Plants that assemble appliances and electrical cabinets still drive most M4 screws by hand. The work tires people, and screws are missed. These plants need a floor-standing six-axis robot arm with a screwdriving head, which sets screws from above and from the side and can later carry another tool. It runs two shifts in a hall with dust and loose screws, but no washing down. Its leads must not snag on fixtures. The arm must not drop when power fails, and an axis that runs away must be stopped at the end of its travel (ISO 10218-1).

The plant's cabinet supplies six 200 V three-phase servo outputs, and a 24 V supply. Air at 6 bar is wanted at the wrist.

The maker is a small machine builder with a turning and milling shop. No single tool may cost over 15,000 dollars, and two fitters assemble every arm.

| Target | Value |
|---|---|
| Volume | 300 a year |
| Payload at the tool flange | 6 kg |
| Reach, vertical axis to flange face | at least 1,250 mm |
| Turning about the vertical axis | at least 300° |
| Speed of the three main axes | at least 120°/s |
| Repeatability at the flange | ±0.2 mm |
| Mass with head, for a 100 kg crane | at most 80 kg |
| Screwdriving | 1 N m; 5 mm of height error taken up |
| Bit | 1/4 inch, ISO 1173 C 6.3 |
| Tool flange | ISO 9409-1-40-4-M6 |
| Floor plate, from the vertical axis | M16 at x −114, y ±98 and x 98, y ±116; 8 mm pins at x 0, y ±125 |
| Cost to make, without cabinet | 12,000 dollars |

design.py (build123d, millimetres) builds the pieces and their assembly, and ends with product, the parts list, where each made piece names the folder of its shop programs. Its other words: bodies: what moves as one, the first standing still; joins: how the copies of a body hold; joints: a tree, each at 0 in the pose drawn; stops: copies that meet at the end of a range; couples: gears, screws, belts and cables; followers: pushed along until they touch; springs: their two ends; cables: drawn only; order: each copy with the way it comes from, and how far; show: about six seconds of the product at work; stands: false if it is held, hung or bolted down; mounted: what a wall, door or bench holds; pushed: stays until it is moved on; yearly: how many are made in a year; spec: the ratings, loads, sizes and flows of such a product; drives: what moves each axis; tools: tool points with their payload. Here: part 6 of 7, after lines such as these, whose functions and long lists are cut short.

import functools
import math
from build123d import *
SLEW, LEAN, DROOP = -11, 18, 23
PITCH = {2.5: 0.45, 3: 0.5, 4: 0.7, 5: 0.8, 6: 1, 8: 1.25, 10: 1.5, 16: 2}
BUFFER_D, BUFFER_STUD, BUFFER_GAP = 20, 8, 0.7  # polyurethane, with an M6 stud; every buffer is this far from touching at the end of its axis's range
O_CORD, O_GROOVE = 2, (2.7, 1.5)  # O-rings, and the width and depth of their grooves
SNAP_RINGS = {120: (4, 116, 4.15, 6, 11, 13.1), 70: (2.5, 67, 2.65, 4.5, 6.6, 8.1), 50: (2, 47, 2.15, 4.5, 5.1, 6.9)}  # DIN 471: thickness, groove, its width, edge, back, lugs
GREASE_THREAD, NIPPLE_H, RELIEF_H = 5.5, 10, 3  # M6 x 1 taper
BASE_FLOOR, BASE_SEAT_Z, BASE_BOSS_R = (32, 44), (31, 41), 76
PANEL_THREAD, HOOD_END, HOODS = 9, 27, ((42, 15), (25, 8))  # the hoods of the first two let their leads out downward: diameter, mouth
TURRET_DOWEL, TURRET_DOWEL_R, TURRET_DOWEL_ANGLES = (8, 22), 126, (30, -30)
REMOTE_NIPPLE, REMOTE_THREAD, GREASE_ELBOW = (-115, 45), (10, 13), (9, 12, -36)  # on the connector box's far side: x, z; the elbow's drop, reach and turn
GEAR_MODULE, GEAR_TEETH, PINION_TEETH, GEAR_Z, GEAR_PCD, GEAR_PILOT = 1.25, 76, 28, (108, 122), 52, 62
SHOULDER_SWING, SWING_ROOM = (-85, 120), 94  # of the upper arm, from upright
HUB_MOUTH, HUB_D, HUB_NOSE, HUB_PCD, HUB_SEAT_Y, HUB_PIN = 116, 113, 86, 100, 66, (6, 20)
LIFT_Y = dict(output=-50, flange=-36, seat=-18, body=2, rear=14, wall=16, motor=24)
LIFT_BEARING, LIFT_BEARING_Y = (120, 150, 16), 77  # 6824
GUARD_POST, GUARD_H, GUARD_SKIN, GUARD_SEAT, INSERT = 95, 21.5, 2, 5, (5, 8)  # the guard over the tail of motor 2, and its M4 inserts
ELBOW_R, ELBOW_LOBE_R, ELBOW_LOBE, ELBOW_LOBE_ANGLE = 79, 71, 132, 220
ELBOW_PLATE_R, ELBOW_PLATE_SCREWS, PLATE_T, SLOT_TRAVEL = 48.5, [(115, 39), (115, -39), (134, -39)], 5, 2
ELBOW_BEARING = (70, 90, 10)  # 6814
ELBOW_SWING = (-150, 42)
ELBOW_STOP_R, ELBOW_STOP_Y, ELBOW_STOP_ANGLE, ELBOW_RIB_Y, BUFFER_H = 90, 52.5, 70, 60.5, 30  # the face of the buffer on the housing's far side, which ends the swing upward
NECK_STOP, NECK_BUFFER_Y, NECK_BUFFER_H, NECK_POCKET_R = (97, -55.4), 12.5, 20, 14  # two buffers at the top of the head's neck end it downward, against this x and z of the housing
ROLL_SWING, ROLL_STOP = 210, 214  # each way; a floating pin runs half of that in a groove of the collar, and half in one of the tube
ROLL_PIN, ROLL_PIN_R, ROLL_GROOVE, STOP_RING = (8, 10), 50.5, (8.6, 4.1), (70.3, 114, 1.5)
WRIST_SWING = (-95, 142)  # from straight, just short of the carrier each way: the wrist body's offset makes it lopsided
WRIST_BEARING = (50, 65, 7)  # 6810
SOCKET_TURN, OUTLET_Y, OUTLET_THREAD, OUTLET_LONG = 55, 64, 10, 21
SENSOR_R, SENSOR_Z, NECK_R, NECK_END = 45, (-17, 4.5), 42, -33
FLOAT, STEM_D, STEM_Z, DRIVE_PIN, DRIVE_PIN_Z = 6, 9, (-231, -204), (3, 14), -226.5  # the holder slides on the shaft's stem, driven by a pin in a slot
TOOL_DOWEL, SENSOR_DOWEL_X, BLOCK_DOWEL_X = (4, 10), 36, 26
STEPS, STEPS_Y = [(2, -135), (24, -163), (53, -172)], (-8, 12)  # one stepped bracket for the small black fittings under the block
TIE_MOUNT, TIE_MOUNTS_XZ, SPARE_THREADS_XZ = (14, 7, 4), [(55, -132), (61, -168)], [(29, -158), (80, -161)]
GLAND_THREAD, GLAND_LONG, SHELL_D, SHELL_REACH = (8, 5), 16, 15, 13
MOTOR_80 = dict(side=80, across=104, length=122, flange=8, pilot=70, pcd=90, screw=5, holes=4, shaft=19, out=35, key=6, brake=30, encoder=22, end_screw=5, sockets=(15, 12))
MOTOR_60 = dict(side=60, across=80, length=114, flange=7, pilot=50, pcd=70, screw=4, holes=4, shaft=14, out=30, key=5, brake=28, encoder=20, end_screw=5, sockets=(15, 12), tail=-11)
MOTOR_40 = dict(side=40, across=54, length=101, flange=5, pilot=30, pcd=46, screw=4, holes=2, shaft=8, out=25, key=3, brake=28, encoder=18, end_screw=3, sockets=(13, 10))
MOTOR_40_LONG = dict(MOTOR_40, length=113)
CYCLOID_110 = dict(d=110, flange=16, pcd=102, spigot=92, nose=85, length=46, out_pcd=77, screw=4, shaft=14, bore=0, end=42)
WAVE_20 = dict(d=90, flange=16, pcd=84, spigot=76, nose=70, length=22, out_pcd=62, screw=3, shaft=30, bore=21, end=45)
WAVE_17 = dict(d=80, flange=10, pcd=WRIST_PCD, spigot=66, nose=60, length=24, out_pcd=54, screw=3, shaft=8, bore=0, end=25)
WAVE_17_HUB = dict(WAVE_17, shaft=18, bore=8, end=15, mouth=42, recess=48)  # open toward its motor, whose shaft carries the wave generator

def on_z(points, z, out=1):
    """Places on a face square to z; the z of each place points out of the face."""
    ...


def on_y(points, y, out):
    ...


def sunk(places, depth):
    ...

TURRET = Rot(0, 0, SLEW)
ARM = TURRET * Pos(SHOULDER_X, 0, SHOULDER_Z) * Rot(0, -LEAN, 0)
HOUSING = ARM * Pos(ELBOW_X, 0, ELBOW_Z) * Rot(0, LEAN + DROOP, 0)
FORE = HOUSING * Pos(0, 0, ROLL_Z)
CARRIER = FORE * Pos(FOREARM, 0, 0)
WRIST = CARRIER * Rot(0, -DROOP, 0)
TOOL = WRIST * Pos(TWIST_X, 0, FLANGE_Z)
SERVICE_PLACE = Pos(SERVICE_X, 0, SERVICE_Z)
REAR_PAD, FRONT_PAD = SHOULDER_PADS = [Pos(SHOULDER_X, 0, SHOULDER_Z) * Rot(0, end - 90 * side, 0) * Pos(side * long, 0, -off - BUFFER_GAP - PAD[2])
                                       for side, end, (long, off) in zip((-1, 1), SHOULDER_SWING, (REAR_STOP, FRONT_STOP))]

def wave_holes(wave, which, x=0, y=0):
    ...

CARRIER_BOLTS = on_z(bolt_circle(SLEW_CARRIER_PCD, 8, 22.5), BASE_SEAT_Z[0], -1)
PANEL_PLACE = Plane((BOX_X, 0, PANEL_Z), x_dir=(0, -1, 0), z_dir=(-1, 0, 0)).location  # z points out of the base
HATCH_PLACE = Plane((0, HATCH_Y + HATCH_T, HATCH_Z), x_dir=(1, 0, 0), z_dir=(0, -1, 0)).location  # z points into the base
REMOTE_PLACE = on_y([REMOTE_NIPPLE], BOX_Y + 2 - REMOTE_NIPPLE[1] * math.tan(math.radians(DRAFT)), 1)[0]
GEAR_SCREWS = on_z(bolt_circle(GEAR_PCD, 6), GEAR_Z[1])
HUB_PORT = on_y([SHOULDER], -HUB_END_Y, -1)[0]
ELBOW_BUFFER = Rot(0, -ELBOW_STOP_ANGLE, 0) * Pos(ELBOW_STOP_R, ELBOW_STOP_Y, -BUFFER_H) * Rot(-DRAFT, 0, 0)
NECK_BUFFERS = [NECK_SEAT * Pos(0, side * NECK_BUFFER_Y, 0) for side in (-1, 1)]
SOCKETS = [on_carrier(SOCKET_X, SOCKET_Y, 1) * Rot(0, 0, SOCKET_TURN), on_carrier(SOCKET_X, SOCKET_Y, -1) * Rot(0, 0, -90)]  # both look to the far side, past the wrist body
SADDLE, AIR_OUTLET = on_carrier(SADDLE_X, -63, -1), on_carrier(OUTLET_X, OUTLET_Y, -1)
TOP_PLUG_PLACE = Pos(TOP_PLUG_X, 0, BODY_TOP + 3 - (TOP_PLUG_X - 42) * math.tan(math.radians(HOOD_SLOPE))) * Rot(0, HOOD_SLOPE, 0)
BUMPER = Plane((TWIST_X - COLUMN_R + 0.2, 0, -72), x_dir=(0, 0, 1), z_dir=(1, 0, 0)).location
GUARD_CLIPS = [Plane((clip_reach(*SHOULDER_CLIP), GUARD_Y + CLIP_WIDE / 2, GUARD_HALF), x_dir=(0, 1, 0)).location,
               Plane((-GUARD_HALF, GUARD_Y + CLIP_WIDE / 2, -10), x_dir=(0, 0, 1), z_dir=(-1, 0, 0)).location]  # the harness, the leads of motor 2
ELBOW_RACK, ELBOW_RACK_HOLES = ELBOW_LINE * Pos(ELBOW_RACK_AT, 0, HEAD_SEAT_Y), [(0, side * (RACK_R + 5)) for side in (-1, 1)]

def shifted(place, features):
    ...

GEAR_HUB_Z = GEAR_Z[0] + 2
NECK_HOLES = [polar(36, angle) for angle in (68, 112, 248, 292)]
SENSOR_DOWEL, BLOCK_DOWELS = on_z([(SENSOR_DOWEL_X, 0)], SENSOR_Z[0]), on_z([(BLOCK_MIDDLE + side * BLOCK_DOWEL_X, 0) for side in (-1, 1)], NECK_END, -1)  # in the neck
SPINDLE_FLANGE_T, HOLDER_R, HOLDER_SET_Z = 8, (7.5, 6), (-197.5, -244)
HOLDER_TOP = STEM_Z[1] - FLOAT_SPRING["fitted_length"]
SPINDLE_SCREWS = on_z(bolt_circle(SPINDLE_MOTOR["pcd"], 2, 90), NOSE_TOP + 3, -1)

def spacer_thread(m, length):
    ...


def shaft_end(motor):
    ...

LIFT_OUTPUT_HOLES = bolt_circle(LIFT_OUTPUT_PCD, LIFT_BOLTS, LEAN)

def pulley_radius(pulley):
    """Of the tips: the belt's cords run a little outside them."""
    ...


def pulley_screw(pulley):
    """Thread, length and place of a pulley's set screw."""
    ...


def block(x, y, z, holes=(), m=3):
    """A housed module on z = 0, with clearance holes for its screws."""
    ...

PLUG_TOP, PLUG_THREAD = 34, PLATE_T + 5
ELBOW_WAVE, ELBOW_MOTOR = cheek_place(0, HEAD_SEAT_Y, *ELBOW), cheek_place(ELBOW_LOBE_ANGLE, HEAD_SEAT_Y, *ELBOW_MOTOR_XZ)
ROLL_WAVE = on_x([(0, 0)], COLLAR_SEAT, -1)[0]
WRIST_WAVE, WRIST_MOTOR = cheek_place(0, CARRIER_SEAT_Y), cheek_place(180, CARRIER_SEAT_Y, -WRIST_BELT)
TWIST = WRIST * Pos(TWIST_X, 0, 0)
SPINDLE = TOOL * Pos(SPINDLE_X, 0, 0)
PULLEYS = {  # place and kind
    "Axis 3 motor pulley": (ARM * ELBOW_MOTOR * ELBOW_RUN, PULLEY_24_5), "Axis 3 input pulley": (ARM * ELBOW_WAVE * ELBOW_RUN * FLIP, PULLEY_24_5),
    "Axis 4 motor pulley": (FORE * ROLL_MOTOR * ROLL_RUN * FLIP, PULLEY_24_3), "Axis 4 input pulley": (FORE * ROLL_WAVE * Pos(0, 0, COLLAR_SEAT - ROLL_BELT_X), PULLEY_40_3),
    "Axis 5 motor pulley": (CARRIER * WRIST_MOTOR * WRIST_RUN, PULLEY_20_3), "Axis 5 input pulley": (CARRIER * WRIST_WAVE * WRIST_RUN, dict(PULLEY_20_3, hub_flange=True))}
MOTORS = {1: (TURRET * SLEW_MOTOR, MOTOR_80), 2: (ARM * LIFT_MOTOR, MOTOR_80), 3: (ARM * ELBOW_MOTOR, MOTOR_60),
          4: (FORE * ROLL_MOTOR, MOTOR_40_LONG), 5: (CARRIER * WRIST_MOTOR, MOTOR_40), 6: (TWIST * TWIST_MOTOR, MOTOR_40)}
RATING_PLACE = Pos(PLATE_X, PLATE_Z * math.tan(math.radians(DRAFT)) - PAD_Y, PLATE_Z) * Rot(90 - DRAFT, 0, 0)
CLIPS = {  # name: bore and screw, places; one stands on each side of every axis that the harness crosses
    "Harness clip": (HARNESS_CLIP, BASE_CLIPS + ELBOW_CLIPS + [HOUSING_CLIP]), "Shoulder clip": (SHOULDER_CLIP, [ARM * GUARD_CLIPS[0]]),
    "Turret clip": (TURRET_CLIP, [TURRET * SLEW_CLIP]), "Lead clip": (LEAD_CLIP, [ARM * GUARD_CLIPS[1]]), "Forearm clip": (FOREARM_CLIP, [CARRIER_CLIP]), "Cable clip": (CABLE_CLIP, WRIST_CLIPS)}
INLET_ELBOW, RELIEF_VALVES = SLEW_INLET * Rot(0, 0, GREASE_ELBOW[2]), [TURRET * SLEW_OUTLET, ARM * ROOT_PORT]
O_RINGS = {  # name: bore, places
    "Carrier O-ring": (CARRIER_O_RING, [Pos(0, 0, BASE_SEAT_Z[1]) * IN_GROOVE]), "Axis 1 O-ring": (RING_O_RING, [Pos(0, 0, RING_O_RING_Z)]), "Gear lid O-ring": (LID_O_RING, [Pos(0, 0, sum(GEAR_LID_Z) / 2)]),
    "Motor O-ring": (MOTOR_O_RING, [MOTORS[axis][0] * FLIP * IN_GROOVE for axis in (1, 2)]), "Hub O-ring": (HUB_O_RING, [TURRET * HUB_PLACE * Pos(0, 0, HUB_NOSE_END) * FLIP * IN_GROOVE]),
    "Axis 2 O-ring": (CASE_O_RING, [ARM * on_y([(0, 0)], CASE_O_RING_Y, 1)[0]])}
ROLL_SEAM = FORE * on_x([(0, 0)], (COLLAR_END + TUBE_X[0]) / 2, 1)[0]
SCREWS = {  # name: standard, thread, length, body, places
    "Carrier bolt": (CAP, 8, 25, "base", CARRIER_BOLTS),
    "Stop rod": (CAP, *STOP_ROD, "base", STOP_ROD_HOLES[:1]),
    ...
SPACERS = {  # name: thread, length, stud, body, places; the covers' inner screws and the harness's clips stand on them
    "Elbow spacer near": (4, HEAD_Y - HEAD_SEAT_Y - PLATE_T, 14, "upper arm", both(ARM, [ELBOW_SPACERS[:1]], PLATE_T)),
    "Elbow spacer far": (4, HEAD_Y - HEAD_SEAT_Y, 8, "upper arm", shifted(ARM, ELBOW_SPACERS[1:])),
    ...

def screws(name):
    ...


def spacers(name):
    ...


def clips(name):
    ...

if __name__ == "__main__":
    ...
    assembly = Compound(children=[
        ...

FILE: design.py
        *[TOOL * place * block(*TIE_MOUNT) for place in on_y(TIE_MOUNTS_XZ, STEPS_Y[0], -1)],  # Tie mount
        *clips("Harness clip"),  # Harness clip
        *clips("Turret clip"),  # Turret clip
        *clips("Shoulder clip"),  # Shoulder clip
        *clips("Lead clip"),  # Lead clip
        *clips("Forearm clip"),  # Forearm clip
        *clips("Cable clip"),  # Cable clip
        *spacers("Elbow spacer near"),  # Elbow spacer near
        *spacers("Elbow spacer far"),  # Elbow spacer far
        *spacers("Wrist spacer short"),  # Wrist spacer short
        *spacers("Wrist spacer"),  # Wrist spacer
        *spacers("Wrist spacer long"),  # Wrist spacer long
        *spacers("Turret post"),  # Turret post
        *spacers("Guard post"),  # Guard post
        *spacers("Trunnion post"),  # Trunnion post
        *spacers("Harness post"),  # Harness post
        *spacers("Housing post"),  # Housing post
        *spacers("Forearm post"),  # Forearm post
        *spacers("Cable post"),  # Cable post
        *spacers("Wrist post"),  # Wrist post
        *spacers("Bridge post"),  # Bridge post
        *screws("Carrier bolt"),  # Carrier bolt
        *screws("Stop rod"),  # Stop rod
        *screws("Belly screw"),  # Belly screw
        *screws("Panel screw"),  # Panel screw
        *screws("Hatch screw"),  # Hatch screw
        *screws("Earth screw"),  # Earth screw
        *screws("Cell clamp screw"),  # Cell clamp screw
        *screws("Board screw"),  # Board screw
        *screws("Base clip screw"),  # Base clip screw
        *screws("Axis 1 case bolt"),  # Axis 1 case bolt
        *screws("Stop dog bolt"),  # Stop dog bolt
        *screws("Centre gear screw"),  # Centre gear screw
        *screws("Input gear screw"),  # Input gear screw
        *screws("Gear lid screw"),  # Gear lid screw
        *screws("Axis 1 motor screw"),  # Axis 1 motor screw
        *screws("Turret screw"),  # Turret screw
        *screws("Turret side screw"),  # Turret side screw
        *screws("Eye plug"),  # Eye plug
        *screws("Turret lid screw"),  # Turret lid screw
        *screws("Turret clip screw"),  # Turret clip screw
        *screws("Shoulder pad screw"),  # Shoulder pad screw
        *screws("Hub screw"),  # Hub screw
        *screws("Hub bolt"),  # Hub bolt
        *screws("Shoulder cover screw"),  # Shoulder cover screw
        *screws("Axis 2 case screw"),  # Axis 2 case screw
        *screws("Shoulder trunnion screw"),  # Shoulder trunnion screw
        *screws("Axis 2 gear screw"),  # Axis 2 gear screw
        *screws("Guard screw"),  # Guard screw
        *screws("Root screw"),  # Root screw
        *screws("Root corner screw"),  # Root corner screw
        *screws("Head screw"),  # Head screw
        *screws("Axis 3 case screw"),  # Axis 3 case screw
        *screws("Elbow trunnion screw"),  # Elbow trunnion screw
        *screws("Axis 3 motor screw"),  # Axis 3 motor screw
        *screws("Axis 3 plate screw"),  # Axis 3 plate screw
        *screws("Elbow cover screw"),  # Elbow cover screw
        *screws("Harness clip screw"),  # Harness clip screw
        *screws("Elbow rack screw"),  # Elbow rack screw
        *screws("Housing clip screw"),  # Housing clip screw
        *screws("Axis 3 output screw"),  # Axis 3 output screw
        *screws("Elbow lid screw"),  # Elbow lid screw
        *screws("Collar screw"),  # Collar screw
        *screws("Collar plug"),  # Collar plug
        *screws("Axis 4 case screw"),  # Axis 4 case screw
        *screws("Axis 4 motor screw"),  # Axis 4 motor screw
        *screws("Axis 4 plate screw"),  # Axis 4 plate screw
        *screws("Axis 4 output screw"),  # Axis 4 output screw
        *screws("Carrier screw"),  # Carrier screw
        *screws("Axis 5 case screw"),  # Axis 5 case screw
        *screws("Wrist trunnion screw"),  # Wrist trunnion screw
        *screws("Axis 5 motor screw"),  # Axis 5 motor screw
        *screws("Axis 5 plate screw"),  # Axis 5 plate screw
        *screws("Wrist cover screw"),  # Wrist cover screw
        *screws("Axis 5 dog screw"),  # Axis 5 dog screw
        *screws("Forearm clip screw"),  # Forearm clip screw
        *screws("Wrist rack screw"),  # Wrist rack screw
        *screws("Cable clip screw"),  # Cable clip screw
        *screws("Wrist clip screw"),  # Wrist clip screw
        *screws("Saddle screw"),  # Saddle screw
        *screws("Zero plug screw"),  # Zero plug screw
        *screws("Axis 5 output screw"),  # Axis 5 output screw
        *screws("Mount screw"),  # Mount screw
        *screws("Axis 6 motor screw"),  # Axis 6 motor screw
        *screws("Axis 6 case screw"),  # Axis 6 case screw
        *screws("Wave generator screw"),  # Wave generator screw
        *screws("Wrist lid screw"),  # Wrist lid screw
        *screws("Axis 6 output screw"),  # Axis 6 output screw
        *screws("Flange screw"),  # Flange screw
        *screws("Sensor screw"),  # Sensor screw
        *screws("Neck screw"),  # Neck screw
        *screws("Block screw"),  # Block screw
        *screws("Block lid screw"),  # Block lid screw
        *screws("Driver screw"),  # Driver screw
        *screws("Cheek screw"),  # Cheek screw
        *screws("Bracket screw"),  # Bracket screw
        *screws("Bridge screw"),  # Bridge screw
        *screws("Module screw"),  # Module screw
        *screws("Bracket plug"),  # Bracket plug
        *screws("Amplifier screw"),  # Amplifier screw
        *screws("Spindle motor screw"),  # Spindle motor screw
        *screws("Nose screw"),  # Nose screw
        *screws("Holder screw"),  # Holder screw
        *screws("Bit screw"),  # Bit screw
        *screws("Axis 3 motor pulley screw"),  # Axis 3 motor pulley screw
        *screws("Axis 3 input pulley screw"),  # Axis 3 input pulley screw
        *screws("Axis 4 motor pulley screw"),  # Axis 4 motor pulley screw
        *screws("Axis 4 input pulley screw"),  # Axis 4 input pulley screw
        *screws("Axis 5 motor pulley screw"),  # Axis 5 motor pulley screw
        *screws("Axis 5 input pulley screw"),  # Axis 5 input pulley screw
    ])


# ======== The product ========

def point(frame, x=0, y=0, z=0):
    return [round(v, 3) for v in (frame * Pos(x, y, z)).position]


def heading(frame, x, y, z):
    way = ((frame * Pos(x, y, z)).position - frame.position).normalized()
    return [round(v, 6) + 0.0 for v in way]


def first(*names):
    return [f"{name}-1" for name in names]


def copies(name, count):
    return [f"{name}-{k + 1}" for k in range(count)]


def made(material, finish, *names):
    return {name: {"folder": name.lower().replace(" ", "_"), "material": material, "finish": finish} for name in names}


def bought(name, finish, material, grams, **more):
    return {"bought": name, "finish": finish, "material": material, "grams": grams, **more}


def threads(places, d, depth, pitch=None, male=False):
    return [{"male": male, "d": d, "pitch": pitch or PITCH[d], "from": point(place), "to": point(place, z=-depth)} for place in places]


ORIGIN = Pos(0, 0, 0)
WHITE, SLATE, BRIGHT, BLACK = "#dfe8f1 paint", "#26405e plastic", "aluminium", "#17191e anodised"
ALUMINIUM, SHEET_ALUMINIUM, CAST_ALUMINIUM, GEAR_STEEL, STEEL = "aluminium 6061-T6", "aluminium 5052-H32", "aluminium A356", "case-hardening steel 16MnCr5", "steel"
STOP_STEEL = "alloy steel 42CrMo4"
MOTOR_PARTS = ("stator", "rotor", "brake", "encoder")
MOTOR_COPIES = {1: (750, 1), 2: (750, 2), 3: (400, 1), 4: (150, 1), 5: (100, 1), 6: (100, 2)}  # axis: watts, copy


def motor_copies(axis, *parts):
    watts, k = MOTOR_COPIES[axis]
    return [f"Motor {watts} W {part}-{k}" for part in parts or MOTOR_PARTS]


def motor_pieces(watts, motor, torque, top, brake, *grams):
    name = f"AC servo motor {watts} W 200 V, {torque} N m at 3000 rpm, {top} rpm at most, with shaft seal, 24 V spring brake of {brake} N m, 17-bit absolute encoder, and keyed plugs for power and encoder apart"
    looks = (("black paint", "aluminium"), (STEEL, STEEL), ("black paint", STEEL), ("black plastic", "PA6"))
    pieces = {f"Motor {watts} W {part}": bought(name, *look, mass) for part, look, mass in zip(MOTOR_PARTS, looks, grams)}
    pieces[f"Motor {watts} W rotor"]["threads"] = threads([shaft_end(motor)], motor["end_screw"], 3 * motor["end_screw"])
    return pieces


def reducer_input(axis):
    return f"Axis {axis} {'reducer crank' if axis == 3 else 'wave generator'}"


def reducer_copies(axis):
    return first(f"Axis {axis} reducer case", f"Axis {axis} reducer output", reducer_input(axis))


def output_threads(wave):
    return threads(on_z(wave_holes(wave, "out_pcd"), -wave["length"], -1), wave["screw"], 10)


def wave_pieces(axis, wave, name, *grams):
    name = f"strain wave reducer {name}, sealed unit with crossed-roller output bearing"
    return {f"Axis {axis} reducer case": bought(name, STEEL, STEEL, grams[0]), f"Axis {axis} reducer output": bought(name, STEEL, STEEL, grams[1], threads=output_threads(wave)),
            f"Axis {axis} wave generator": bought(name, STEEL, STEEL, grams[2])}


def pulley_piece(kind):
    m, length, place = pulley_screw(kind)
    grams = round(0.0027 * math.pi * (pulley_radius(kind) ** 2 * (kind["belt"] + 4) + kind["hub"] ** 2 / 4 * kind["long"] - kind["bore"] ** 2 / 4 * (kind["belt"] + 4 + kind["long"])))
    return bought(f"timing pulley {kind['teeth']}-{kind['form']}-{kind['belt']}, bore {kind['bore']}", BRIGHT, "aluminium", grams, threads=threads([place], m, length))


def bearing_pieces(name, number, sizes, grams):
    label = f"deep-groove ball bearing {number}-2RS, {sizes[0]} x {sizes[1]} x {sizes[2]}"
    return {f"{name} bearing inner": bought(label, STEEL, STEEL, round(0.35 * grams)), f"{name} bearing outer": bought(label, STEEL, STEEL, round(0.65 * grams))}


def fitting_pieces(name, label, d, nut_high, grams, nut_grams):
    return {name: bought(label, "nickel", "brass", grams, threads=threads([ORIGIN], d, PANEL_THREAD, 1.5, True)),
            f"{name} nut": bought(f"lock nut M{d} x 1.5", "nickel", "brass", nut_grams, threads=threads([Pos(0, 0, nut_high)], d, nut_high, 1.5))}


def rubber(name, grams):
    return bought(name, "black rubber", "rubber NBR", grams)


SLEW_UNIT, LIFT_UNIT = "hollow cycloidal reducer 27C, 36.57 to 1, with main bearings and seal", "cycloidal reducer 42N, 164.07 to 1, with main bearings, seal and input gear"
ELBOW_UNIT = "cycloidal reducer size 110, 119 to 1, 122 N m rated, 244 N m at start and stop, sealed and greased unit with output bearing and input shaft"
SPINDLE_UNIT = "brushless gear motor 26 mm, 24 V 40 W, 1.2 N m at 300 rpm"
PIECES = {
    **made(CAST_ALUMINIUM, WHITE, "Base", "Turret", "Arm root", "Arm tube", "Arm head", "Elbow housing", "Forearm tube", "Wrist carrier", "Wrist body"),
    **made("ABS", SLATE, "Shoulder cover", "Shoulder cap", "Elbow cover", "Wrist cover"),
    **made(GEAR_STEEL, STEEL, "Centre gear", "Input gear"),
    **made("aluminium 7075-T6", BRIGHT, "Axis 1 ring", "Shoulder hub"),
    **made(STOP_STEEL, "blackened steel", "Stop dog", "Stop slider", "Axis 5 stop dog"),
    **made(ALUMINIUM, WHITE, "Forearm collar"),
    **made(ALUMINIUM, BRIGHT, "Gear lid", "Shoulder trunnion", "Elbow trunnion", "Wrist trunnion", "Axis 6 mount", "Output ring", "Spindle housing"),
    **made(ALUMINIUM, BLACK, "Tool neck", "Drive block", "Sensor bracket"),
    **made(ALUMINIUM, "dark grey anodised aluminium", "Spindle flange", "Spindle nose"),
    **made("steel C45", STEEL, "Cable pipe", "Spindle shaft", "Bit holder"),
    **made("spring steel", STEEL, "Float spring"),
    **made("steel C45", "blackened steel", "Tool flange"),
    **made(SHEET_ALUMINIUM, WHITE, "Belly plate", "Battery hatch", "Turret lid", "Elbow lid", "Wrist lid"),
    **made(SHEET_ALUMINIUM, BRIGHT, "Axis 3 plate", "Axis 4 plate", "Axis 5 plate", "Tool cheek", "Tool bridge"),
    **made(SHEET_ALUMINIUM, BLACK, "Block lid"),
    **made("stainless steel 304", "stainless steel", "Rating plate", "Connector plate", "Shoulder shim", "Elbow shim", "Wrist shim"),
    **made("foam", "black rubber", "Wrist gasket"),
    **made("felt", "black rubber", *[f"Axis {axis} seal" for axis in range(2, 7)]),
    **made("acetal (POM)", "black plastic", "Stop ring", "Cable sleeve"),
    **made("PA12", "grey plastic", "Motor guard", "Elbow rack", "Wrist rack"),
    **made("rubber", "yellow plastic", "Axis 5 pad"),
    **made("FR4", "green", "Battery board"),
    **motor_pieces(750, MOTOR_80, 2.39, 6000, 3.8, 1500, 650, 600, 150), **motor_pieces(400, MOTOR_60, 1.27, 6000, 1.6, 720, 310, 370, 100),
    **motor_pieces(150, MOTOR_40_LONG, 0.48, 6500, 0.5, 360, 120, 190, 60), **motor_pieces(100, MOTOR_40, 0.32, 6500, 0.38, 270, 90, 190, 60),

    "Axis 1 reducer carrier": bought(SLEW_UNIT, STEEL, STEEL, 4600, threads=threads(sunk(CARRIER_BOLTS, BASE_SEAT_Z[1] - BASE_SEAT_Z[0]), 8, 17)),
    "Axis 1 reducer case": bought(SLEW_UNIT, STEEL, STEEL, 3200),
    "Axis 1 reducer crank": bought(SLEW_UNIT, STEEL, STEEL, 700, threads=threads(sunk(GEAR_SCREWS, GEAR_Z[1] - GEAR_HUB_Z), 4, 10)),
    "Axis 2 reducer case": bought(LIFT_UNIT, STEEL, STEEL, 2000),
    "Axis 2 reducer output": bought(LIFT_UNIT, STEEL, STEEL, 4150, threads=threads(on_z(LIFT_OUTPUT_HOLES, LIFT_Y["output"], -1), 10, 17)),
    "Axis 2 reducer input gear": bought(LIFT_UNIT, STEEL, STEEL, 150),
    "Axis 3 reducer case": bought(ELBOW_UNIT, STEEL, STEEL, 1200), "Axis 3 reducer crank": bought(ELBOW_UNIT, STEEL, STEEL, 350),
    "Axis 3 reducer output": bought(ELBOW_UNIT, STEEL, STEEL, 2200, threads=output_threads(CYCLOID_110)),
    **wave_pieces(4, WAVE_20, "size 20, 50 to 1, hollow shaft", 450, 330, 220),
    **wave_pieces(5, WAVE_17, "size 17, 80 to 1, input shaft", 280, 270, 90),
    **wave_pieces(6, WAVE_17_HUB, "size 17, 50 to 1, keyed hub", 270, 270, 90),
    **{name: pulley_piece(kind) for name, (_, kind) in PULLEYS.items()},
    "Axis 3 belt": bought("timing belt HTD 400-5M-10", "black rubber", "rubber", 15),
    "Axis 4 belt": bought("timing belt 174-3GT-9", "black rubber", "rubber", 4),
    "Axis 5 belt": bought("timing belt 336-3GT-6", "black rubber", "rubber", 5),
    **bearing_pieces("Shoulder", 6824, LIFT_BEARING, 570), **bearing_pieces("Elbow", 6814, ELBOW_BEARING, 135), **bearing_pieces("Wrist", 6810, WRIST_BEARING, 52),
    "Spindle bearing inner": {"bought": "BEARING 6801"}, "Spindle bearing outer": {"bought": "BEARING 6801"},
    **{f"{name} retaining ring": bought(f"circlip DIN 471, {journal} x {SNAP_RINGS[journal][0]}", STEEL, "spring steel", grams, flexible=True)
       for name, (journal, *_), grams in (("Shoulder", LIFT_BEARING, 86), ("Elbow", ELBOW_BEARING, 22), ("Wrist", WRIST_BEARING, 10))},
    **{name: {"bought": f"ORING {bore}x{O_CORD}"} for name, (bore, _) in O_RINGS.items()},  # NBR 70
    "Axis 1 seal": rubber("shaft seal 190 x 210 x 10", 70), "Pipe seal": rubber("shaft seal 36 x 47 x 7", 8),
    "Stop buffer": bought("polyurethane tube spring 40 x 17 x 45, 90 Shore A", "yellow plastic", "polyurethane rubber", 55),
    "Shoulder pad": bought("polyurethane block buffer 60 x 26 x 34, 95 Shore A, bonded to a steel sole", "black rubber", "polyurethane rubber", 95),
    **{name: bought(f"polyurethane stop buffer {BUFFER_D} x {high}, 95 Shore A, with an M6 stud", "black rubber", "polyurethane rubber", grams, threads=threads([ORIGIN], 6, BUFFER_STUD, male=True))
       for name, high, grams in (("Buffer", BUFFER_H, 15), ("Neck buffer", NECK_BUFFER_H, 11))},
    "Remote nipple": bought("grease nipple DIN 71412 A on a bulkhead body M10 x 1, for 4 mm tube", "zinc steel", STEEL, 11, threads=threads([ORIGIN], *REMOTE_THREAD, 1, True)),
    "Grease elbow": bought("swivel elbow M6 x 1 for 4 mm grease tube", "nickel", "brass", 9, threads=threads([ORIGIN], 6, GREASE_THREAD, male=True)),
    "Grease nipple": bought("grease nipple DIN 71412 A, M6 x 1", "zinc steel", STEEL, 3, threads=threads([ORIGIN], 6, GREASE_THREAD, male=True)),
    "Grease relief": bought("grease relief valve M6 x 1, opens at 0.1 bar", "zinc steel", STEEL, 2, threads=threads([ORIGIN], 6, GREASE_THREAD, male=True)),
    **{name: {"bought": f"ISO2338 {d}x{length}"} for name, (d, length) in (("Turret dowel", TURRET_DOWEL), ("Hub dowel", HUB_PIN), ("Neck dowel", TOOL_DOWEL),
                                                                          ("Axis 4 stop pin", ROLL_PIN), ("Drive pin", DRIVE_PIN))},
    **fitting_pieces("Motor receptacle", "keyed power receptacle M45, 26 poles and earth, 400 V 13 A, with a side-entry hood", 45, 4, 170, 19),
    **fitting_pieces("Encoder receptacle", "keyed screened receptacle M27, 32 poles, 60 V 2 A, with a side-entry hood", 27, 3, 60, 8),
    **fitting_pieces("Tool receptacle", "keyed receptacle M20, 17 poles, 60 V 5 A", 20, 3, 35, 3.5),
    **fitting_pieces("Air inlet", "bulkhead push-in union M12, 6 mm to 4 mm tube", 12, 3, 16, 1.4),
    "Earth nut": {"bought": "ISO4032 M5"},
    "Cell": bought("lithium primary cell ER17335, 3.6 V, with leads and keyed plug", "#6a3d9a plastic", STEEL, 17),
    "Cell clamp": bought("spring clip for two 17 mm cells, with an end stop", "stainless steel", "stainless steel 304", 10, flexible=True),
    "Cell pad": bought("self-adhesive foam pad 32 x 30 x 4", "black rubber", "foam", 0.6),
    "Window cup": rubber("blanking cup 32 x 43", 5), "Port cup": rubber("blanking cup 25 mm", 2.5), "Lead grommet": rubber("grommet for a 6 mm hole in a 5 mm wall", 0.2),
    "Harness grommet": rubber("slit cable boot for a 36 mm hole in a 6 mm wall, bore 25", 10),
    "Harness band": bought("worm-drive band clamp 25 to 40 mm, 9 wide", "stainless steel", "stainless steel 304", 17),
    "Pipe liner": bought("flanged sliding liner 29 x 32 x 120", "white plastic", "PTFE", 38),
    "Guard insert": {"bought": f"INSERT M4x{INSERT[1]}"},
    **{name: bought(f"P-clip {bore} mm", "black plastic", "PA6", round(bore / 15, 1)) for name, ((bore, _), _) in CLIPS.items()},
    **{name: bought("keyed in-line power plug and socket 8 x 10, 6 chambered poles at 3 mm pitch, 600 V 5 A", "black plastic", "PA6", 4) for name in ("Elbow coupler", "Wrist coupler")},
    "Signal coupler": bought("keyed in-line push-pull plug and socket 10 mm, 6 poles in a screening shell, 60 V 3 A", "nickel", "brass", 14),
    "Air coupler": bought("push-in union for 4 mm tube", "black plastic", "PA6", 4),
    "Board spacer": bought("nylon spacer 3.2 x 6 x 3", "white plastic", "PA6", 0.1),
    "Lid spacer": bought("nylon spacer 3.2 x 6 x 5", "black plastic", "PA6", 0.1),
    "Wrist socket": bought("keyed screw-in socket M12 x 1.5 with angled plug, 12 poles, 30 V 1.5 A a pole", "black plastic", "PA6", 6, threads=threads([ORIGIN], 12, 6, 1.5, True)),
    "Cable saddle": bought("cable tie saddle 32 x 10", "black plastic", "PA6", 2),
    "Air outlet": bought("self-sealing bulkhead push-in union M10 x 1, 4 mm tube at both ends", "nickel", "brass", 16, threads=threads([ORIGIN], OUTLET_THREAD, OUTLET_LONG, 1, True)),
    "Wrist plug": bought("ribbed blanking plug for a 25 mm hole", SLATE, "TPE", 2),
    "Wrist bumper": rubber("self-adhesive bumper 16 x 3", 1),
    "Flange dowel": {"bought": "ISO2338 6x12"},
    "Force sensor": bought("six-axis force and torque sensor 90 mm, 24 V 2 W, for ISO 9409-1-40-4-M6", BRIGHT, "aluminium", 330, threads=threads(on_z(NECK_HOLES, SENSOR_Z[0], -1), 4, 10)),
    "Spindle driver": bought("brushless motor driver module 24 V 5 A", "black plastic", "PA6", 18),
    "Camera": bought("barrel camera M16 x 1, 24 V 2 W", BRIGHT, "aluminium", 25, threads=threads(on_z([(0, 0)], 0, -1), 16, 12, 1, True)),
    "Spindle motor": bought(SPINDLE_UNIT, STEEL, STEEL, 210, threads=threads(sunk(SPINDLE_SCREWS, SPINDLE_FLANGE_T - 3), 2.5, 6)),
    "Spindle motor shaft": bought(SPINDLE_UNIT, STEEL, STEEL, 13),
    "Bit": bought("magnetised cross-recess bit PH2, ISO 1173 C 6.3, 25 long", STEEL, STEEL, 5),
    "Distance sensor": bought("laser distance sensor 24 V 1 W", "#aeb0b8 plastic", "PA6", 12),
    "Work lamp": bought("LED spot module 24 V 1 W", "grey plastic", "PC", 5),
    "Screw sensor": bought("fibre-optic amplifier 24 V 1 W", "grey plastic", "PC", 20),
    "Fibre head": bought("fibre-optic sensing head", "grey plastic", "PC", 4),
    "Tool plug": bought("keyed socket and plug M12 x 1, 12 poles, 30 V 1.5 A a pole", "black plastic", "PA6", 22, threads=threads([ORIGIN], 12, PLUG_THREAD, 1, True)),
    "Socket shell": bought("angled back shell M12 x 1", "nickel", "brass", 16, threads=threads([ORIGIN], 12, PLUG_THREAD - PLATE_T, 1)),
    "Block gland": bought("cable gland M8 for a 4 mm cable", "nickel", "brass", 9, threads=threads([ORIGIN], *GLAND_THREAD, male=True)),
    "Heat sink": bought("self-adhesive heat sink 40 x 40 x 6", BRIGHT, "aluminium", 15),
    "Tie mount": bought("self-adhesive cable tie mount 14 x 7", "grey plastic", "PA6", 0.4),
    "Beacon": bought("screw-in LED beacon M12 x 1, 24 V 0.5 W", "#f0702a plastic", "PC", 14, threads=threads([ORIGIN], 12, PLATE_T + 1, 1, True)),
    **{name: bought(f"hexagon spacer M{m} x {length:g}, stud {stud}", "zinc steel", STEEL, round(m * m * length / 55, 1),
                    threads=threads([ORIGIN], m, stud, male=True) + threads([Pos(0, 0, length)], m, spacer_thread(m, length))) for name, (m, length, stud, _, _) in SPACERS.items()},
    **{name: {"bought": f"{standard} M{m}x{length}"} for name, (standard, m, length, _, _) in SCREWS.items()}}

FIXED = ("stator", "brake", "encoder")
BODIES = {
    "base": [],
    "turret": first("Turret", "Turret lid", "Axis 1 ring", "Axis 1 reducer case", "Gear lid", "Pipe seal", "Harness grommet", "Window cup", "Shoulder hub", "Shoulder cover", "Shoulder cap", "Axis 2 reducer output", "Shoulder bearing outer")
    + first("Stop dog", "Hub dowel", "Grease relief", "Grease nipple", "Axis 1 O-ring", "Gear lid O-ring", "Motor O-ring", "Hub O-ring", "Harness band", "Turret clip")
    + copies("Turret dowel", 2) + copies("Shoulder pad", 2) + motor_copies(1, *FIXED),
    "axis 1 input": first("Centre gear", "Axis 1 reducer crank"),
    "axis 1 motor": first("Input gear") + motor_copies(1, "rotor"),
    "upper arm": first("Arm root", "Arm tube", "Port cup", "Arm head", "Axis 2 reducer case", "Shoulder trunnion", "Shoulder bearing inner", "Shoulder retaining ring", "Axis 3 reducer case", "Axis 3 plate",
                       "Axis 3 belt", "Elbow trunnion", "Elbow bearing inner", "Elbow retaining ring", "Shoulder shim", "Elbow shim", "Axis 2 O-ring", "Motor guard", "Shoulder clip", "Elbow rack", "Air coupler")
    + ["Grease relief-2", "Motor O-ring-2", "Lead clip-1", "Harness clip-3", "Harness clip-4"] + copies("Guard insert", 2) + copies("Elbow coupler", 2) + copies("Signal coupler", 4)
    + copies("Neck buffer", 2) + copies("Axis 2 seal", 2) + copies("Elbow cover", 2) + motor_copies(2, *FIXED) + motor_copies(3, *FIXED),
    "axis 2 motor": first("Axis 2 reducer input gear") + motor_copies(2, "rotor"),
    "elbow": first("Elbow housing", "Elbow lid", "Axis 3 reducer output", "Elbow bearing outer", "Forearm collar", "Axis 4 reducer case", "Axis 4 plate", "Axis 4 belt", "Buffer")
    + ["Harness clip-5"] + copies("Axis 3 seal", 2) + motor_copies(4, *FIXED),
    "stop ring": first("Stop ring", "Axis 4 stop pin"),
    "forearm": first("Forearm tube", "Axis 4 reducer output", "Axis 4 seal", "Cable sleeve", "Wrist carrier", "Cable saddle", "Cable clip", "Air outlet", "Axis 5 reducer case", "Axis 5 plate", "Axis 5 belt",
                     "Forearm clip", "Wrist rack", "Wrist coupler", "Axis 5 stop dog", "Wrist trunnion", "Wrist bearing inner", "Wrist shim", "Wrist retaining ring")
    + ["Signal coupler-5"] + copies("Wrist cover", 2) + copies("Wrist socket", 2) + motor_copies(5, *FIXED),
    "wrist": first("Wrist body", "Axis 5 reducer output", "Wrist bearing outer", "Wrist gasket", "Wrist lid", "Wrist plug", "Wrist bumper", "Axis 6 mount", "Axis 6 reducer case")
    + ["Cable clip-2"] + copies("Axis 5 pad", 2) + copies("Axis 5 seal", 2) + copies("Lid spacer", 2) + motor_copies(6, *FIXED),
    **{f"axis {axis} input": first(reducer_input(axis), f"Axis {axis} input pulley") for axis in (3, 4, 5)},
    **{f"axis {axis} motor": first(f"Axis {axis} motor pulley") + motor_copies(axis, "rotor") for axis in (3, 4, 5)},
    "axis 6 motor": first("Axis 6 wave generator") + motor_copies(6, "rotor"),
    "flange": first("Output ring", "Axis 6 reducer output", "Axis 6 seal", "Tool flange", "Flange dowel", "Force sensor", "Tool neck", "Drive block", "Spindle driver", "Block lid", "Camera",
                    "Spindle housing", "Spindle motor", "Spindle flange", "Spindle nose", "Spindle bearing outer", "Sensor bracket", "Distance sensor", "Work lamp", "Screw sensor", "Fibre head",
                    "Tool bridge", "Lead grommet", "Tool plug", "Beacon", "Socket shell", "Block gland", "Heat sink") + copies("Tie mount", 2) + copies("Tool cheek", 2) + copies("Neck dowel", 3),
    "spindle": first("Spindle motor shaft", "Spindle bearing inner", "Spindle shaft", "Float spring"),
    "bit": first("Bit holder", "Drive pin", "Bit")}
FASTENERS = {name: sizes[-2:] for name, sizes in {**SCREWS, **SPACERS}.items()}
for fastener, (body, places) in FASTENERS.items():
    BODIES[body] += copies(fastener, len(places))

X, Y, Z = (1, 0, 0), (0, 1, 0), (0, 0, 1)
BACK, NEAR, DOWN = (-1, 0, 0), (0, -1, 0), (0, 0, -1)


def hinge(name, on, moves, frame, axis, *limits):
    return {"name": name, "type": "hinge", "on": on, "moves": moves, "at": point(frame), "axis": heading(frame, *axis), **({"range": list(limits)} if limits else {})}


JOINTS = [hinge("axis 1", "base", "turret", TURRET, Z, -170 - SLEW, 170 - SLEW),
          hinge("axis 2", "turret", "upper arm", ARM, Y, SHOULDER_SWING[0] + LEAN, SHOULDER_SWING[1] + LEAN),
          hinge("axis 3", "upper arm", "elbow", HOUSING, Y, *ELBOW_SWING),
          hinge("axis 4", "elbow", "forearm", FORE, X, -ROLL_SWING, ROLL_SWING),
          hinge("axis 5", "forearm", "wrist", WRIST, Y, WRIST_SWING[0] - 90 + DROOP, WRIST_SWING[1] - 90 + DROOP),
          hinge("axis 6", "wrist", "flange", TOOL, DOWN, -360, 360),
          hinge("spindle", "flange", "spindle", SPINDLE, DOWN),
          dict(hinge("bit float", "spindle", "bit", SPINDLE * Pos(0, 0, HOLDER_TOP), Z, 0, FLOAT), type="slide"),
          hinge("stop ring", "elbow", "stop ring", ROLL_SEAM, Z, -ROLL_STOP / 2, ROLL_STOP / 2),
          hinge("axis 1 input", "turret", "axis 1 input", TURRET, Z),
          hinge("axis 1 motor", "turret", "axis 1 motor", MOTORS[1][0], DOWN),
          hinge("axis 2 motor", "upper arm", "axis 2 motor", ARM, Y),
          hinge("axis 3 input", "upper arm", "axis 3 input", HOUSING, Y),
          hinge("axis 3 motor", "upper arm", "axis 3 motor", MOTORS[3][0], DOWN),
          hinge("axis 4 input", "elbow", "axis 4 input", FORE, X),
          hinge("axis 4 motor", "elbow", "axis 4 motor", MOTORS[4][0], Z),
          hinge("axis 5 input", "forearm", "axis 5 input", WRIST, Y),
          hinge("axis 5 motor", "forearm", "axis 5 motor", MOTORS[5][0], DOWN),
          hinge("axis 6 motor", "wrist", "axis 6 motor", TOOL, DOWN)]
STOPS = ([{"joint": "bit float", "at": end, "between": first("Drive pin", "Spindle shaft")} for end in (0, FLOAT)]
         + [{"joint": "stop ring", "at": side * ROLL_STOP / 2, "between": first("Axis 4 stop pin", "Forearm collar")} for side in (-1, 1)])


def unit(follows, drive, ratio, *between):
    return {"follows": follows, "drive": drive, "ratio": ratio, "between": first(*between), "unit": True}


COUPLES = [unit("axis 1 input", "axis 1", 36.57, "Axis 1 reducer crank", "Axis 1 reducer carrier"),
           {"follows": "axis 1 motor", "drive": "axis 1 input", "ratio": -GEAR_TEETH / PINION_TEETH, "between": first("Input gear", "Centre gear")},
           unit("axis 2 motor", "axis 2", -164.07, "Axis 2 reducer input gear", "Axis 2 reducer output"),
           *[unit(f"axis {axis} input", f"axis {axis}", -ratio, reducer_input(axis), f"Axis {axis} reducer output") for axis, ratio in ((3, 119), (4, 50), (5, 80))],
           *[{"follows": f"axis {axis} motor", "drive": f"axis {axis} input", "between": first(f"Axis {axis} motor pulley", f"Axis {axis} input pulley"), "belt": f"Axis {axis} belt-1"} for axis in (3, 4, 5)],
           unit("axis 6 motor", "axis 6", -50, "Axis 6 wave generator", "Axis 6 reducer output")]
# Rated: the motor's torque times the ratio, less a fifth for losses (at axis 4, less the hollow shaft's 0.36 N m of drag), within the reducer's rating.
# Peak: what the reducer bears at start and stop, or three times rated.
RATINGS = {1: (190, 570, 140), 2: (310, 930, 160), 3: (120, 244, 170), 4: (21, 64, 450), 5: (20, 56, 375), 6: (12.5, 38, 550)}
DRIVES = [{"joint": f"axis {axis}", "by": motor_copies(axis, "stator", "rotor"), "rated": rated, "peak": peak, "speed": speed, "brake": True} for axis, (rated, peak, speed) in RATINGS.items()]
DRIVES += [{"joint": "spindle", "by": first("Spindle motor", "Spindle motor shaft"), "rated": 1.2, "peak": 2.5, "speed": 1800}]

RACKED = copies("Elbow coupler", 2) + copies("Signal coupler", 4) + first("Air coupler")
# The support bearings' outer rings slide in their seats, so that they go in by hand and float against the reducers' main bearings.
# The upper arm's two spigots are bonded with retaining compound, which fills their play; the screws draw them home.
# The gear rooms of axes 1 and 2 take NLGI 00 reducer grease by their nipples, with the relief valves out: it passes through the reducer and leaves on its other side. They are left nine tenths full.
# An O-ring closes every standing joint of those rooms; the pressed pipe and the threads that open into them are set with anaerobic sealant.
# Screws go in with thread locker, and covers, lids and plates on a bead of face sealant, which come apart again and are not listed
JOINS = [[f"{a}", f"{b}", how] for a, b, how in (
    ("Rating plate-1", "Base-1", "glue"), ("Cable pipe-1", "Base-1", "press"), ("Axis 1 seal-1", "Base-1", "press"), ("Pipe seal-1", "Gear lid-1", "press"),
    ("Cell-1", "Cell clamp-1", "clamp"), ("Cell-2", "Cell clamp-1", "clamp"), ("Cell pad-1", "Battery hatch-1", "glue"),
    ("Pipe liner-1", "Cable pipe-1", "press"), ("Harness band-1", "Harness grommet-1", "clamp"), *[(insert, "Motor guard-1", "press") for insert in copies("Guard insert", 2)],
    *[(plug, "Elbow rack-1", "press") for plug in RACKED], *[(plug, "Wrist rack-1", "press") for plug in ("Wrist coupler-1", "Signal coupler-5")],
    *[(pad, "Wrist body-1", "glue") for pad in copies("Axis 5 pad", 2)],
    ("Arm tube-1", "Arm root-1", "glue"), ("Arm head-1", "Arm tube-1", "glue"),
    *[(dowel, "Axis 1 ring-1", "press") for dowel in copies("Turret dowel", 2)], *zip(copies("Neck dowel", 3), first("Force sensor", "Tool neck", "Tool neck"), ["press"] * 3),
    ("Hub dowel-1", "Shoulder hub-1", "press"), ("Drive pin-1", "Bit holder-1", "press"),
    *[(f"{name} bearing inner-1", f"{name} trunnion-1", "press") for name in ("Shoulder", "Elbow", "Wrist")],
    *[(f"{name} retaining ring-1", f"{name} trunnion-1", "snap") for name in ("Shoulder", "Elbow", "Wrist")],
    *[(f"Axis {axis} seal-{k}", f"{link}-1", "glue") for axis, link in ((2, "Arm root"), (3, "Elbow housing"), (5, "Wrist body")) for k in (1, 2)],
    ("Axis 4 seal-1", "Forearm tube-1", "glue"), ("Axis 6 seal-1", "Output ring-1", "glue"), ("Cable sleeve-1", "Forearm tube-1", "press"),
    ("Harness grommet-1", "Turret-1", "snap"), ("Lead grommet-1", "Tool bridge-1", "snap"), ("Window cup-1", "Turret-1", "press"), ("Port cup-1", "Arm tube-1", "press"),
    ("Wrist plug-1", "Wrist body-1", "press"), ("Wrist bumper-1", "Wrist body-1", "glue"), ("Flange dowel-1", "Tool flange-1", "press"),
    ("Heat sink-1", "Drive block-1", "glue"), *[(mount, "Sensor bracket-1", "glue") for mount in copies("Tie mount", 2)],
    ("Spindle bearing outer-1", "Spindle nose-1", "press"), ("Spindle bearing inner-1", "Spindle shaft-1", "press"))]


def put(what, frame=None, way=Z, travel=0):
    """A step of the order: a piece's name, a group, or a list of copies."""
    names = what if isinstance(what, list) else [what if what[0] == "@" else f"{what}-1"]
    return [{"put": names, **({"from": heading(frame, *way), "travel": travel} if frame else {})}]


def fasten(*names, only=None, further=0):
    """Steps that drive screws or spacers home, those of one direction together."""
    steps = []
    for name in names:
        ways = {}
        for k, place in enumerate(FASTENERS[name][1]):
            if only is None or k in only:
                ways.setdefault(tuple(heading(place, *Z)), []).append(f"{name}-{k + 1}")
        length = SCREWS[name][2] if name in SCREWS else SPACERS[name][2]
        steps += [{"put": screws, "from": list(way), "travel": length + 2 + further} for way, screws in ways.items()]
    return steps


def group(name, steps, frame, way, travel):
    return [{"group": name, "steps": steps}] + put(f"@{name}", frame, way, travel)


def pulley_on(name, way=Z):
    place, _ = PULLEYS[name]
    return put(name, place, way, 40) + fasten(f"{name} screw")


def motor_unit(axis, way, travel):
    """A motor with its plate, pulley and belt, built on the bench. The belt slides on to the reducer's pulley from its open side; the plate is then drawn back and tightened."""
    place, _ = MOTORS[axis]
    steps, belt = put(f"Axis {axis} plate") + put(motor_copies(axis), place, DOWN, 40) + fasten(f"Axis {axis} motor screw"), put(f"Axis {axis} belt", place, Z, 30)
    steps += pulley_on(f"Axis {axis} motor pulley", DOWN) + belt if axis == 4 else belt + pulley_on(f"Axis {axis} motor pulley")
    return group(f"axis {axis} motor", steps, place, way, travel) + fasten(f"Axis {axis} plate screw")


def reducer_unit(axis, place, travel):
    steps = put(reducer_copies(axis)) + pulley_on(f"Axis {axis} input pulley", DOWN if axis == 3 else Z)
    return group(f"axis {axis} reducer", steps, place, Z, travel) + fasten(f"Axis {axis} case screw")


def bearing_on(name, frame, way):
    return put(first(f"{name} bearing inner", f"{name} bearing outer"), frame, way, 30) + put(f"{name} shim", frame, way, 15) + put(f"{name} retaining ring", frame, way, 15)


def trunnion_unit(name, frame):
    steps = put(f"{name} trunnion") + bearing_on(name, frame, NEAR)
    return group(f"{name.lower()} trunnion", steps, frame, Y, 90) + fasten(f"{name} trunnion screw")


def clipped(name, *copies_of_it):
    """Clips are bent open, slipped round the leads and set on their places."""
    return each(name, CLIPS[name][1], 5, copies_of_it or None)


def each(name, places, travel, only=None):
    """Copies that go in one by one, each along the z of its place."""
    return [step for k, place in enumerate(places) if only is None or k in only for step in put([f"{name}-{k + 1}"], place, Z, travel)]


def pair(name, frame, travel):
    return put([f"{name}-1"], frame, NEAR, travel) + put([f"{name}-2"], frame, Y, travel)


SLEW_STEPS = (put(first("Axis 1 reducer carrier", "Axis 1 reducer case", "Axis 1 reducer crank")) + put("Axis 1 O-ring", ORIGIN, Z, 15) + put("Axis 1 ring", ORIGIN, Z, 40) + fasten("Axis 1 case bolt")
              + put("Stop dog", ORIGIN, DOWN, 40) + fasten("Stop dog bolt") + put("Centre gear", ORIGIN, Z, 50) + fasten("Centre gear screw") + put(copies("Turret dowel", 2), ORIGIN, Z, 15))
PINION_STEPS = put(motor_copies(1)) + put("Input gear", ORIGIN, DOWN, 40) + fasten("Input gear screw")
GEAR_LID_STEPS = put("Gear lid") + put("Pipe seal", ORIGIN, Z, 15) + put("Gear lid O-ring", ORIGIN, Z, 10) + put("Motor O-ring", ORIGIN, Z, 10)
STOP_STEPS = ([{"put": [f"Stop buffer-{k + 1}"], "path": [[x, 0, 0], [0, 80, 0]]} for k, x in enumerate((20, -20))] + [{"put": first("Stop slider"), "path": [[0, 0, 1], [0, 100, 0]]}]  # all through the hatch
              + fasten("Stop rod"))
LIFT_STEPS = put(first("Axis 2 reducer case", "Axis 2 reducer output")) + put("Axis 2 O-ring", ARM, Y, 25)
ROOT_STEPS = put("Arm root") + group("axis 2 reducer", LIFT_STEPS, ARM, NEAR, 80) + fasten("Axis 2 case screw") + put(["Motor O-ring-2"], ARM, Y, 35) + pair("Axis 2 seal", ARM, 10)
# The input gear of axis 2 and the wave generator of axis 6 are screwed to their motors on the bench, and go into their reducers with them.
LIFT_MOTOR_STEPS = put(motor_copies(2)) + put("Axis 2 reducer input gear", ARM, NEAR, 40) + fasten("Axis 2 gear screw")
GUARD_STEPS = put("Motor guard") + each("Guard insert", shifted(ARM, GUARD_CLIPS), 10)
# The harness runs through the belt of axis 4: to change that belt, the couplers at the elbow are parted, the collar is drawn out with the forearm, and the belt is passed over their plugs.
ROLL_STEPS = put("Forearm collar") + reducer_unit(4, FORE * ROLL_WAVE, 80) + motor_unit(4, DOWN, 40)
# The motor of axis 6 is wired on the bench: its two leads are laid once round it, are drawn out through the wrist trunnion as the drive goes in, and are plugged under the far cover.
TWIST_STEPS = (put("Axis 6 mount") + put(motor_copies(6), TWIST, Z, 35) + fasten("Axis 6 motor screw") + put("Axis 6 wave generator", TWIST, DOWN, 25) + fasten("Wave generator screw")
               + put(reducer_copies(6)[:2], TWIST, DOWN, 35) + fasten("Axis 6 case screw"))
BODY_STEPS = put("Wrist body") + put(copies("Axis 5 pad", 2), WRIST, NEAR, 15) + pair("Axis 5 seal", WRIST, 10) + put("Wrist bumper", WRIST * BUMPER, DOWN, 10)
WRIST_STEPS = (put("Wrist carrier") + fasten("Forearm post") + clipped("Forearm clip") + fasten("Forearm clip screw") + group("wrist body", BODY_STEPS, CARRIER, X, 140)
               + put("Axis 5 stop dog", CARRIER, NEAR, 45) + fasten("Axis 5 dog screw") + reducer_unit(5, CARRIER * WRIST_WAVE, 60) + fasten("Axis 5 output screw", "Wrist post")
               + clipped("Cable clip", 1) + fasten("Wrist clip screw") + trunnion_unit("Wrist", CARRIER) + motor_unit(5, Z, 130)
               + group("axis 6 drive", TWIST_STEPS, TWIST, DOWN, 150) + fasten("Mount screw")
               + group("output ring", put("Output ring") + put("Axis 6 seal", TWIST, Z, 10), TWIST, DOWN, 30) + fasten("Axis 6 output screw")
               + put("Tool flange", TWIST, DOWN, 15) + fasten("Flange screw") + put("Flange dowel", TWIST, DOWN, 15)
               + put("Wrist gasket", WRIST, X, 10) + put(copies("Lid spacer", 2), WRIST, X, 10) + put("Wrist lid", WRIST, X, 10) + fasten("Wrist lid screw") + put("Wrist plug", WRIST * TOP_PLUG_PLACE, Z, 10)
               + each("Wrist socket", shifted(CARRIER, SOCKETS), 10) + put("Air outlet", CARRIER * AIR_OUTLET, Z, 25)
               + put("Cable saddle", CARRIER * SADDLE, Z, 10) + fasten("Saddle screw", "Zero plug screw"))
PANEL_STEPS = put("Connector plate") + fasten("Earth screw") + put("Earth nut", PANEL_PLACE, Z, 18) + put(["Earth nut-2"], PANEL_PLACE, Z, 15) + [
    step for name in ("Motor receptacle", "Encoder receptacle", "Tool receptacle", "Air inlet") for step in put(name, PANEL_PLACE, Z, 30) + put(f"{name} nut", PANEL_PLACE, DOWN, 30)]
HATCH_STEPS = (put("Battery hatch") + put("Cell pad", HATCH_PLACE, Z, 10) + put(["Cell-1"], HATCH_PLACE, Z, 20) + put(["Cell-2"], HATCH_PLACE, Z, 20) + put("Cell clamp", HATCH_PLACE, Z, 20) + fasten("Cell clamp screw")
               + put(copies("Board spacer", 2), HATCH_PLACE, Z, 10) + put("Battery board", HATCH_PLACE, Z, 10) + fasten("Board screw"))
HOLDER_STEPS = (put("Spindle shaft") + put(first("Spindle bearing inner", "Spindle bearing outer"), TOOL, Z, 10) + put("Float spring", TOOL, DOWN, 30)
                + put("Bit holder", TOOL, DOWN, 15) + put("Drive pin", TOOL, Y, 20))
SPINDLE_STEPS = (put("Spindle flange") + put(first("Spindle motor", "Spindle motor shaft"), TOOL, Z, 30) + fasten("Spindle motor screw")
                 + group("nose", put("Spindle nose") + group("bit holder", HOLDER_STEPS, TOOL, Z, 70), TOOL, DOWN, 25)
                 + fasten("Holder screw") + put("Bit", TOOL, DOWN, 20) + fasten("Bit screw") + put("Spindle housing", TOOL, Z, 90) + fasten("Nose screw"))
BRIDGE_STEPS = put("Tool bridge") + put(first("Lead grommet", "Tool plug", "Beacon"), TOOL, Z, 15) + put("Socket shell", TOOL, DOWN, 10)

TOOL_STEPS = (put("Drive block") + group("tool neck", put("Tool neck") + each("Neck dowel", shifted(TOOL, SENSOR_DOWEL + BLOCK_DOWELS), 10, only=(1, 2)), TOOL, Z, 10)
              + fasten("Block screw") + put("Spindle driver", TOOL, NEAR, 45) + fasten("Driver screw")
              + put("Block lid", TOOL, NEAR, 10) + fasten("Block lid screw") + put("Camera", TOOL, DOWN, 20) + put("Sensor bracket", TOOL, DOWN, 10) + fasten("Bracket screw")
              + pair("Tool cheek", TOOL, 10) + fasten("Cheek screw", only=(0, 1, 2, 5, 6, 7)) + group("spindle", SPINDLE_STEPS, TOOL, X, 60) + fasten("Cheek screw", only=(3, 4, 8, 9))
              + put(first("Distance sensor", "Work lamp"), TOOL, NEAR, 15) + put(first("Screw sensor", "Fibre head"), TOOL, X, 15) + fasten("Module screw", "Bracket plug", "Amplifier screw")
              + put(copies("Tie mount", 2), TOOL, NEAR, 15) + put("Heat sink", TOOL, BACK, 10) + put("Block gland", TOOL, X, 10) + fasten("Bridge post")
              + group("bridge", BRIDGE_STEPS, TOOL, Z, 25) + fasten("Bridge screw"))
RACK_STEPS = put("Elbow rack") + put(RACKED, ARM * ELBOW_RACK, X, 30)
WRIST_RACK_STEPS = put("Wrist rack") + put(["Wrist coupler-1", "Signal coupler-5"], CARRIER, X, 30)
# The first loom goes in with the connector plate, and is laid in its loop and clipped on the open gear lid; its ends are led out through the far cheek as the turret comes down.
ORDER = (put("Base") + put("Rating plate", RATING_PLACE, Z, 30) + put("Cable pipe", ORIGIN, DOWN, 150) + put("Pipe liner", ORIGIN, Z, 125) + put("Axis 1 seal", ORIGIN, Z, 15) + STOP_STEPS
         + put("Carrier O-ring", ORIGIN, Z, 110) + group("axis 1 reducer", SLEW_STEPS, ORIGIN, Z, 110) + fasten("Carrier bolt")
         + put("Grease elbow", ORIGIN, DOWN, 40) + put("Remote nipple", REMOTE_PLACE, Z, 20) + group("gear lid", GEAR_LID_STEPS, ORIGIN, Z, 50) + fasten("Gear lid screw", "Turret post")
         + group("connector plate", PANEL_STEPS, PANEL_PLACE, Z, 35) + fasten("Panel screw") + clipped("Harness clip", 0, 1) + fasten("Base clip screw")
         + clipped("Turret clip") + fasten("Turret clip screw") + put("Turret", ORIGIN, Z, 130) + fasten("Turret screw", "Turret side screw", further=300) + fasten("Eye plug")
         + put("Harness grommet", ARM, Y, 15) + put("Harness band", ARM, Y, 15)
         + group("axis 1 motor", PINION_STEPS, ORIGIN, Z, 230) + fasten("Axis 1 motor screw", further=170) + put("Turret lid", TURRET * SERVICE_PLACE, Z, 70) + fasten("Turret lid screw")
         + each("Shoulder pad", shifted(TURRET, SHOULDER_PADS), 40) + fasten("Shoulder pad screw", further=30) + group("arm root", ROOT_STEPS, ARM, Z, 200)
         + group("shoulder hub", put("Shoulder hub") + put("Hub O-ring", ARM, Y, 10), ARM, NEAR, 60) + put("Hub dowel", ARM, NEAR, 45) + fasten("Hub bolt", "Hub screw")
         + put("Shoulder trunnion", ARM, Y, 60) + fasten("Shoulder trunnion screw") + bearing_on("Shoulder", ARM, Y) + group("axis 2 motor", LIFT_MOTOR_STEPS, ARM, Y, 130) + fasten("Guard post", further=60)
         + put("Grease nipple", TURRET * HUB_PORT, Z, 30) + each("Grease relief", RELIEF_VALVES, 10) + put("Arm tube", ARM, Z, 40) + fasten("Root screw", "Root corner screw")
         + put("Arm head", ARM, Z, 45) + fasten("Head screw") + each("Neck buffer", shifted(ARM, NECK_BUFFERS), 25)
         + group("elbow housing", put("Elbow housing") + pair("Axis 3 seal", HOUSING, 10) + put("Buffer", HOUSING * ELBOW_BUFFER, Z, 12), ARM * Rot(0, 180 - ELBOW_LOBE_ANGLE, 0), X, 180)
         + reducer_unit(3, ARM * ELBOW_WAVE, 80) + fasten("Axis 3 output screw", "Housing post") + clipped("Harness clip", 4) + fasten("Housing clip screw") + trunnion_unit("Elbow", ARM) + motor_unit(3, Z, 170)
         + group("axis 4 drive", ROLL_STEPS, FORE, X, 150) + fasten("Collar screw", "Collar plug") + put("Stop ring", FORE, X, 20) + put("Axis 4 stop pin", FORE, X, 15)
         + group("forearm tube", put("Forearm tube") + put("Cable sleeve", FORE, BACK, 20) + put("Axis 4 seal", FORE, BACK, 10), FORE, X, 80) + fasten("Axis 4 output screw")
         + group("wrist", WRIST_STEPS, FORE, X, 35) + fasten("Carrier screw")
         + group("battery hatch", HATCH_STEPS, HATCH_PLACE, DOWN, 30) + fasten("Hatch screw")
         + put("Belly plate", ORIGIN, DOWN, 10) + fasten("Belly screw") + put(first("Window cup", "Port cup"), ARM, NEAR, 20)
         + group("motor guard", GUARD_STEPS, ARM, Y, 25) + fasten("Guard screw", further=15) + clipped("Shoulder clip") + clipped("Lead clip")
         + fasten("Trunnion post", "Harness post") + clipped("Harness clip", 2, 3) + fasten("Harness clip screw") + group("elbow rack", RACK_STEPS, ARM, Y, 50) + fasten("Elbow rack screw")
         + fasten("Cable post") + clipped("Cable clip", 0) + fasten("Cable clip screw") + group("wrist rack", WRIST_RACK_STEPS, CARRIER, Y, 30) + fasten("Wrist rack screw")
         + put("Shoulder cover", ARM, NEAR, 30) + put("Shoulder cap", ARM, Y, 80) + fasten("Shoulder cover screw")
         + fasten("Elbow spacer near", "Elbow spacer far") + pair("Elbow cover", ARM, 30) + fasten("Elbow cover screw") + put("Elbow lid", HOUSING, Z, 10) + fasten("Elbow lid screw")
         + fasten("Wrist spacer short", "Wrist spacer", "Wrist spacer long") + pair("Wrist cover", CARRIER, 20) + fasten("Wrist cover screw")
         + put("Force sensor", TOOL, DOWN, 15) + fasten("Sensor screw") + put("Neck dowel", TOOL, DOWN, 10) + group("screwdriving head", TOOL_STEPS, TOOL, DOWN, 15) + fasten("Neck screw"))

# ======== Cables ========
# The controller stands in its own cabinet, with the drivers and the emergency stop, which cuts the drives' supply and the brakes' 24 V. The cables end at the base's receptacles.
# Every lead of the harness is torsion-rated robot cable in a polyurethane jacket, for 360 degrees a metre each way, with wrapped screens; the air tube is polyurethane.
# Each motor has two leads: an orange one for power and brake, a green, screened one for its encoder. They share no plug and no pole.
#   200 V three-phase, from the cabinet's six servo drivers, by the motor receptacle (13 A a pole), on four cores of each orange lead, to the motor's power plug:
#     axes 1 and 2: 750 W, 4.4 A, 13.4 A peak, 0.75 mm2; axis 3: 400 W, 2.8 A, 8.5 A peak, 0.5 mm2; axis 4: 150 W, 1.4 A, 4.2 A peak, and axes 5 and 6: 100 W, 0.9 A, 2.8 A peak, 0.25 mm2
#   24 V 2 A, from the cabinet's six brake outputs, which have a supply of their own, on a pair of 0.25 mm2 in each orange lead: 0.45 A (axes 1, 2), 0.3 A (axes 3 to 6)
#     the motor receptacle takes 18 phases, 6 brakes and their return on 25 of its 26 poles, and the six earths on its earth pole
#   5 V 0.6 A and the encoders' serial lines, from the drivers, by the encoder receptacle, on two twisted pairs of 0.14 mm2 in each green lead
#     each encoder has five of that receptacle's 32 poles: 5 V, its own 0 V, the serial pair and its screen, which the couplers' shells carry through to the motor
#   3.6 V 0.2 mA, from the two cells through the battery board, on a third pair in each green lead to the encoder's BAT+ and BAT- inputs: it keeps the turn counts
#     the six pairs are spliced to the board's lead in the encoder receptacle's hood; they touch no pole, and not the 5 V
#   24 V 6 A, fused in the cabinet, and bus, by the tool receptacle: the tool cable (plus and minus on two poles each of its coupler, on four each of its plugs) to the head, then to the spindle driver
#     (spindle motor 2.4 A, 5 A peak), which also feeds and reads the camera, distance sensor and lamp; the beacon and screw sensor hang on the plug; the sensor cable to the force sensor (0.1 A)
#   Earth: from the stud on the connector plate to the motor receptacle, and on as the fourth core to each motor
#   Air, 6 bar: from the inlet on the connector plate to the outlet under the wrist, which shuts itself while no hose is in it; the tube ends in the inner collet of each
# The harness is three tested looms, which part at the racks under the far elbow and wrist covers. Each lead has a small plug of its own, and these pass every bore one after the other:
#   the first loom is drawn up from the connector plate, the second back from the wrist, with the two sockets on it, and the third out of the wrist body.
# A clip grips the leads on each side of every axis. Between the clips they lie greased in a slit sleeve, which is not drawn, and slide in the pipe's liner and the acetal sleeve
# At axis 1 all fifteen leads twist over the whole way from the base's clips, up the pipe and round the loop, to the turret's clip. Nothing ties them in between.
#   They are clipped at their marks, untwisted, with axis 1 in the middle of its range. The loop's sleeve is held in the turret's clip, and keeps them off the cast wall.
# At axes 3, 4 and 5 the leads twist over a free loop too: in the elbow housing, in the forearm tube, and round the motor of axis 6. Each is clipped at its marks, untwisted, with its axis in the middle of its range.
BEND = 3.25  # radius, in diameters
ORANGE, GREEN, RUBBER = "orange plastic", "green plastic", "black rubber"
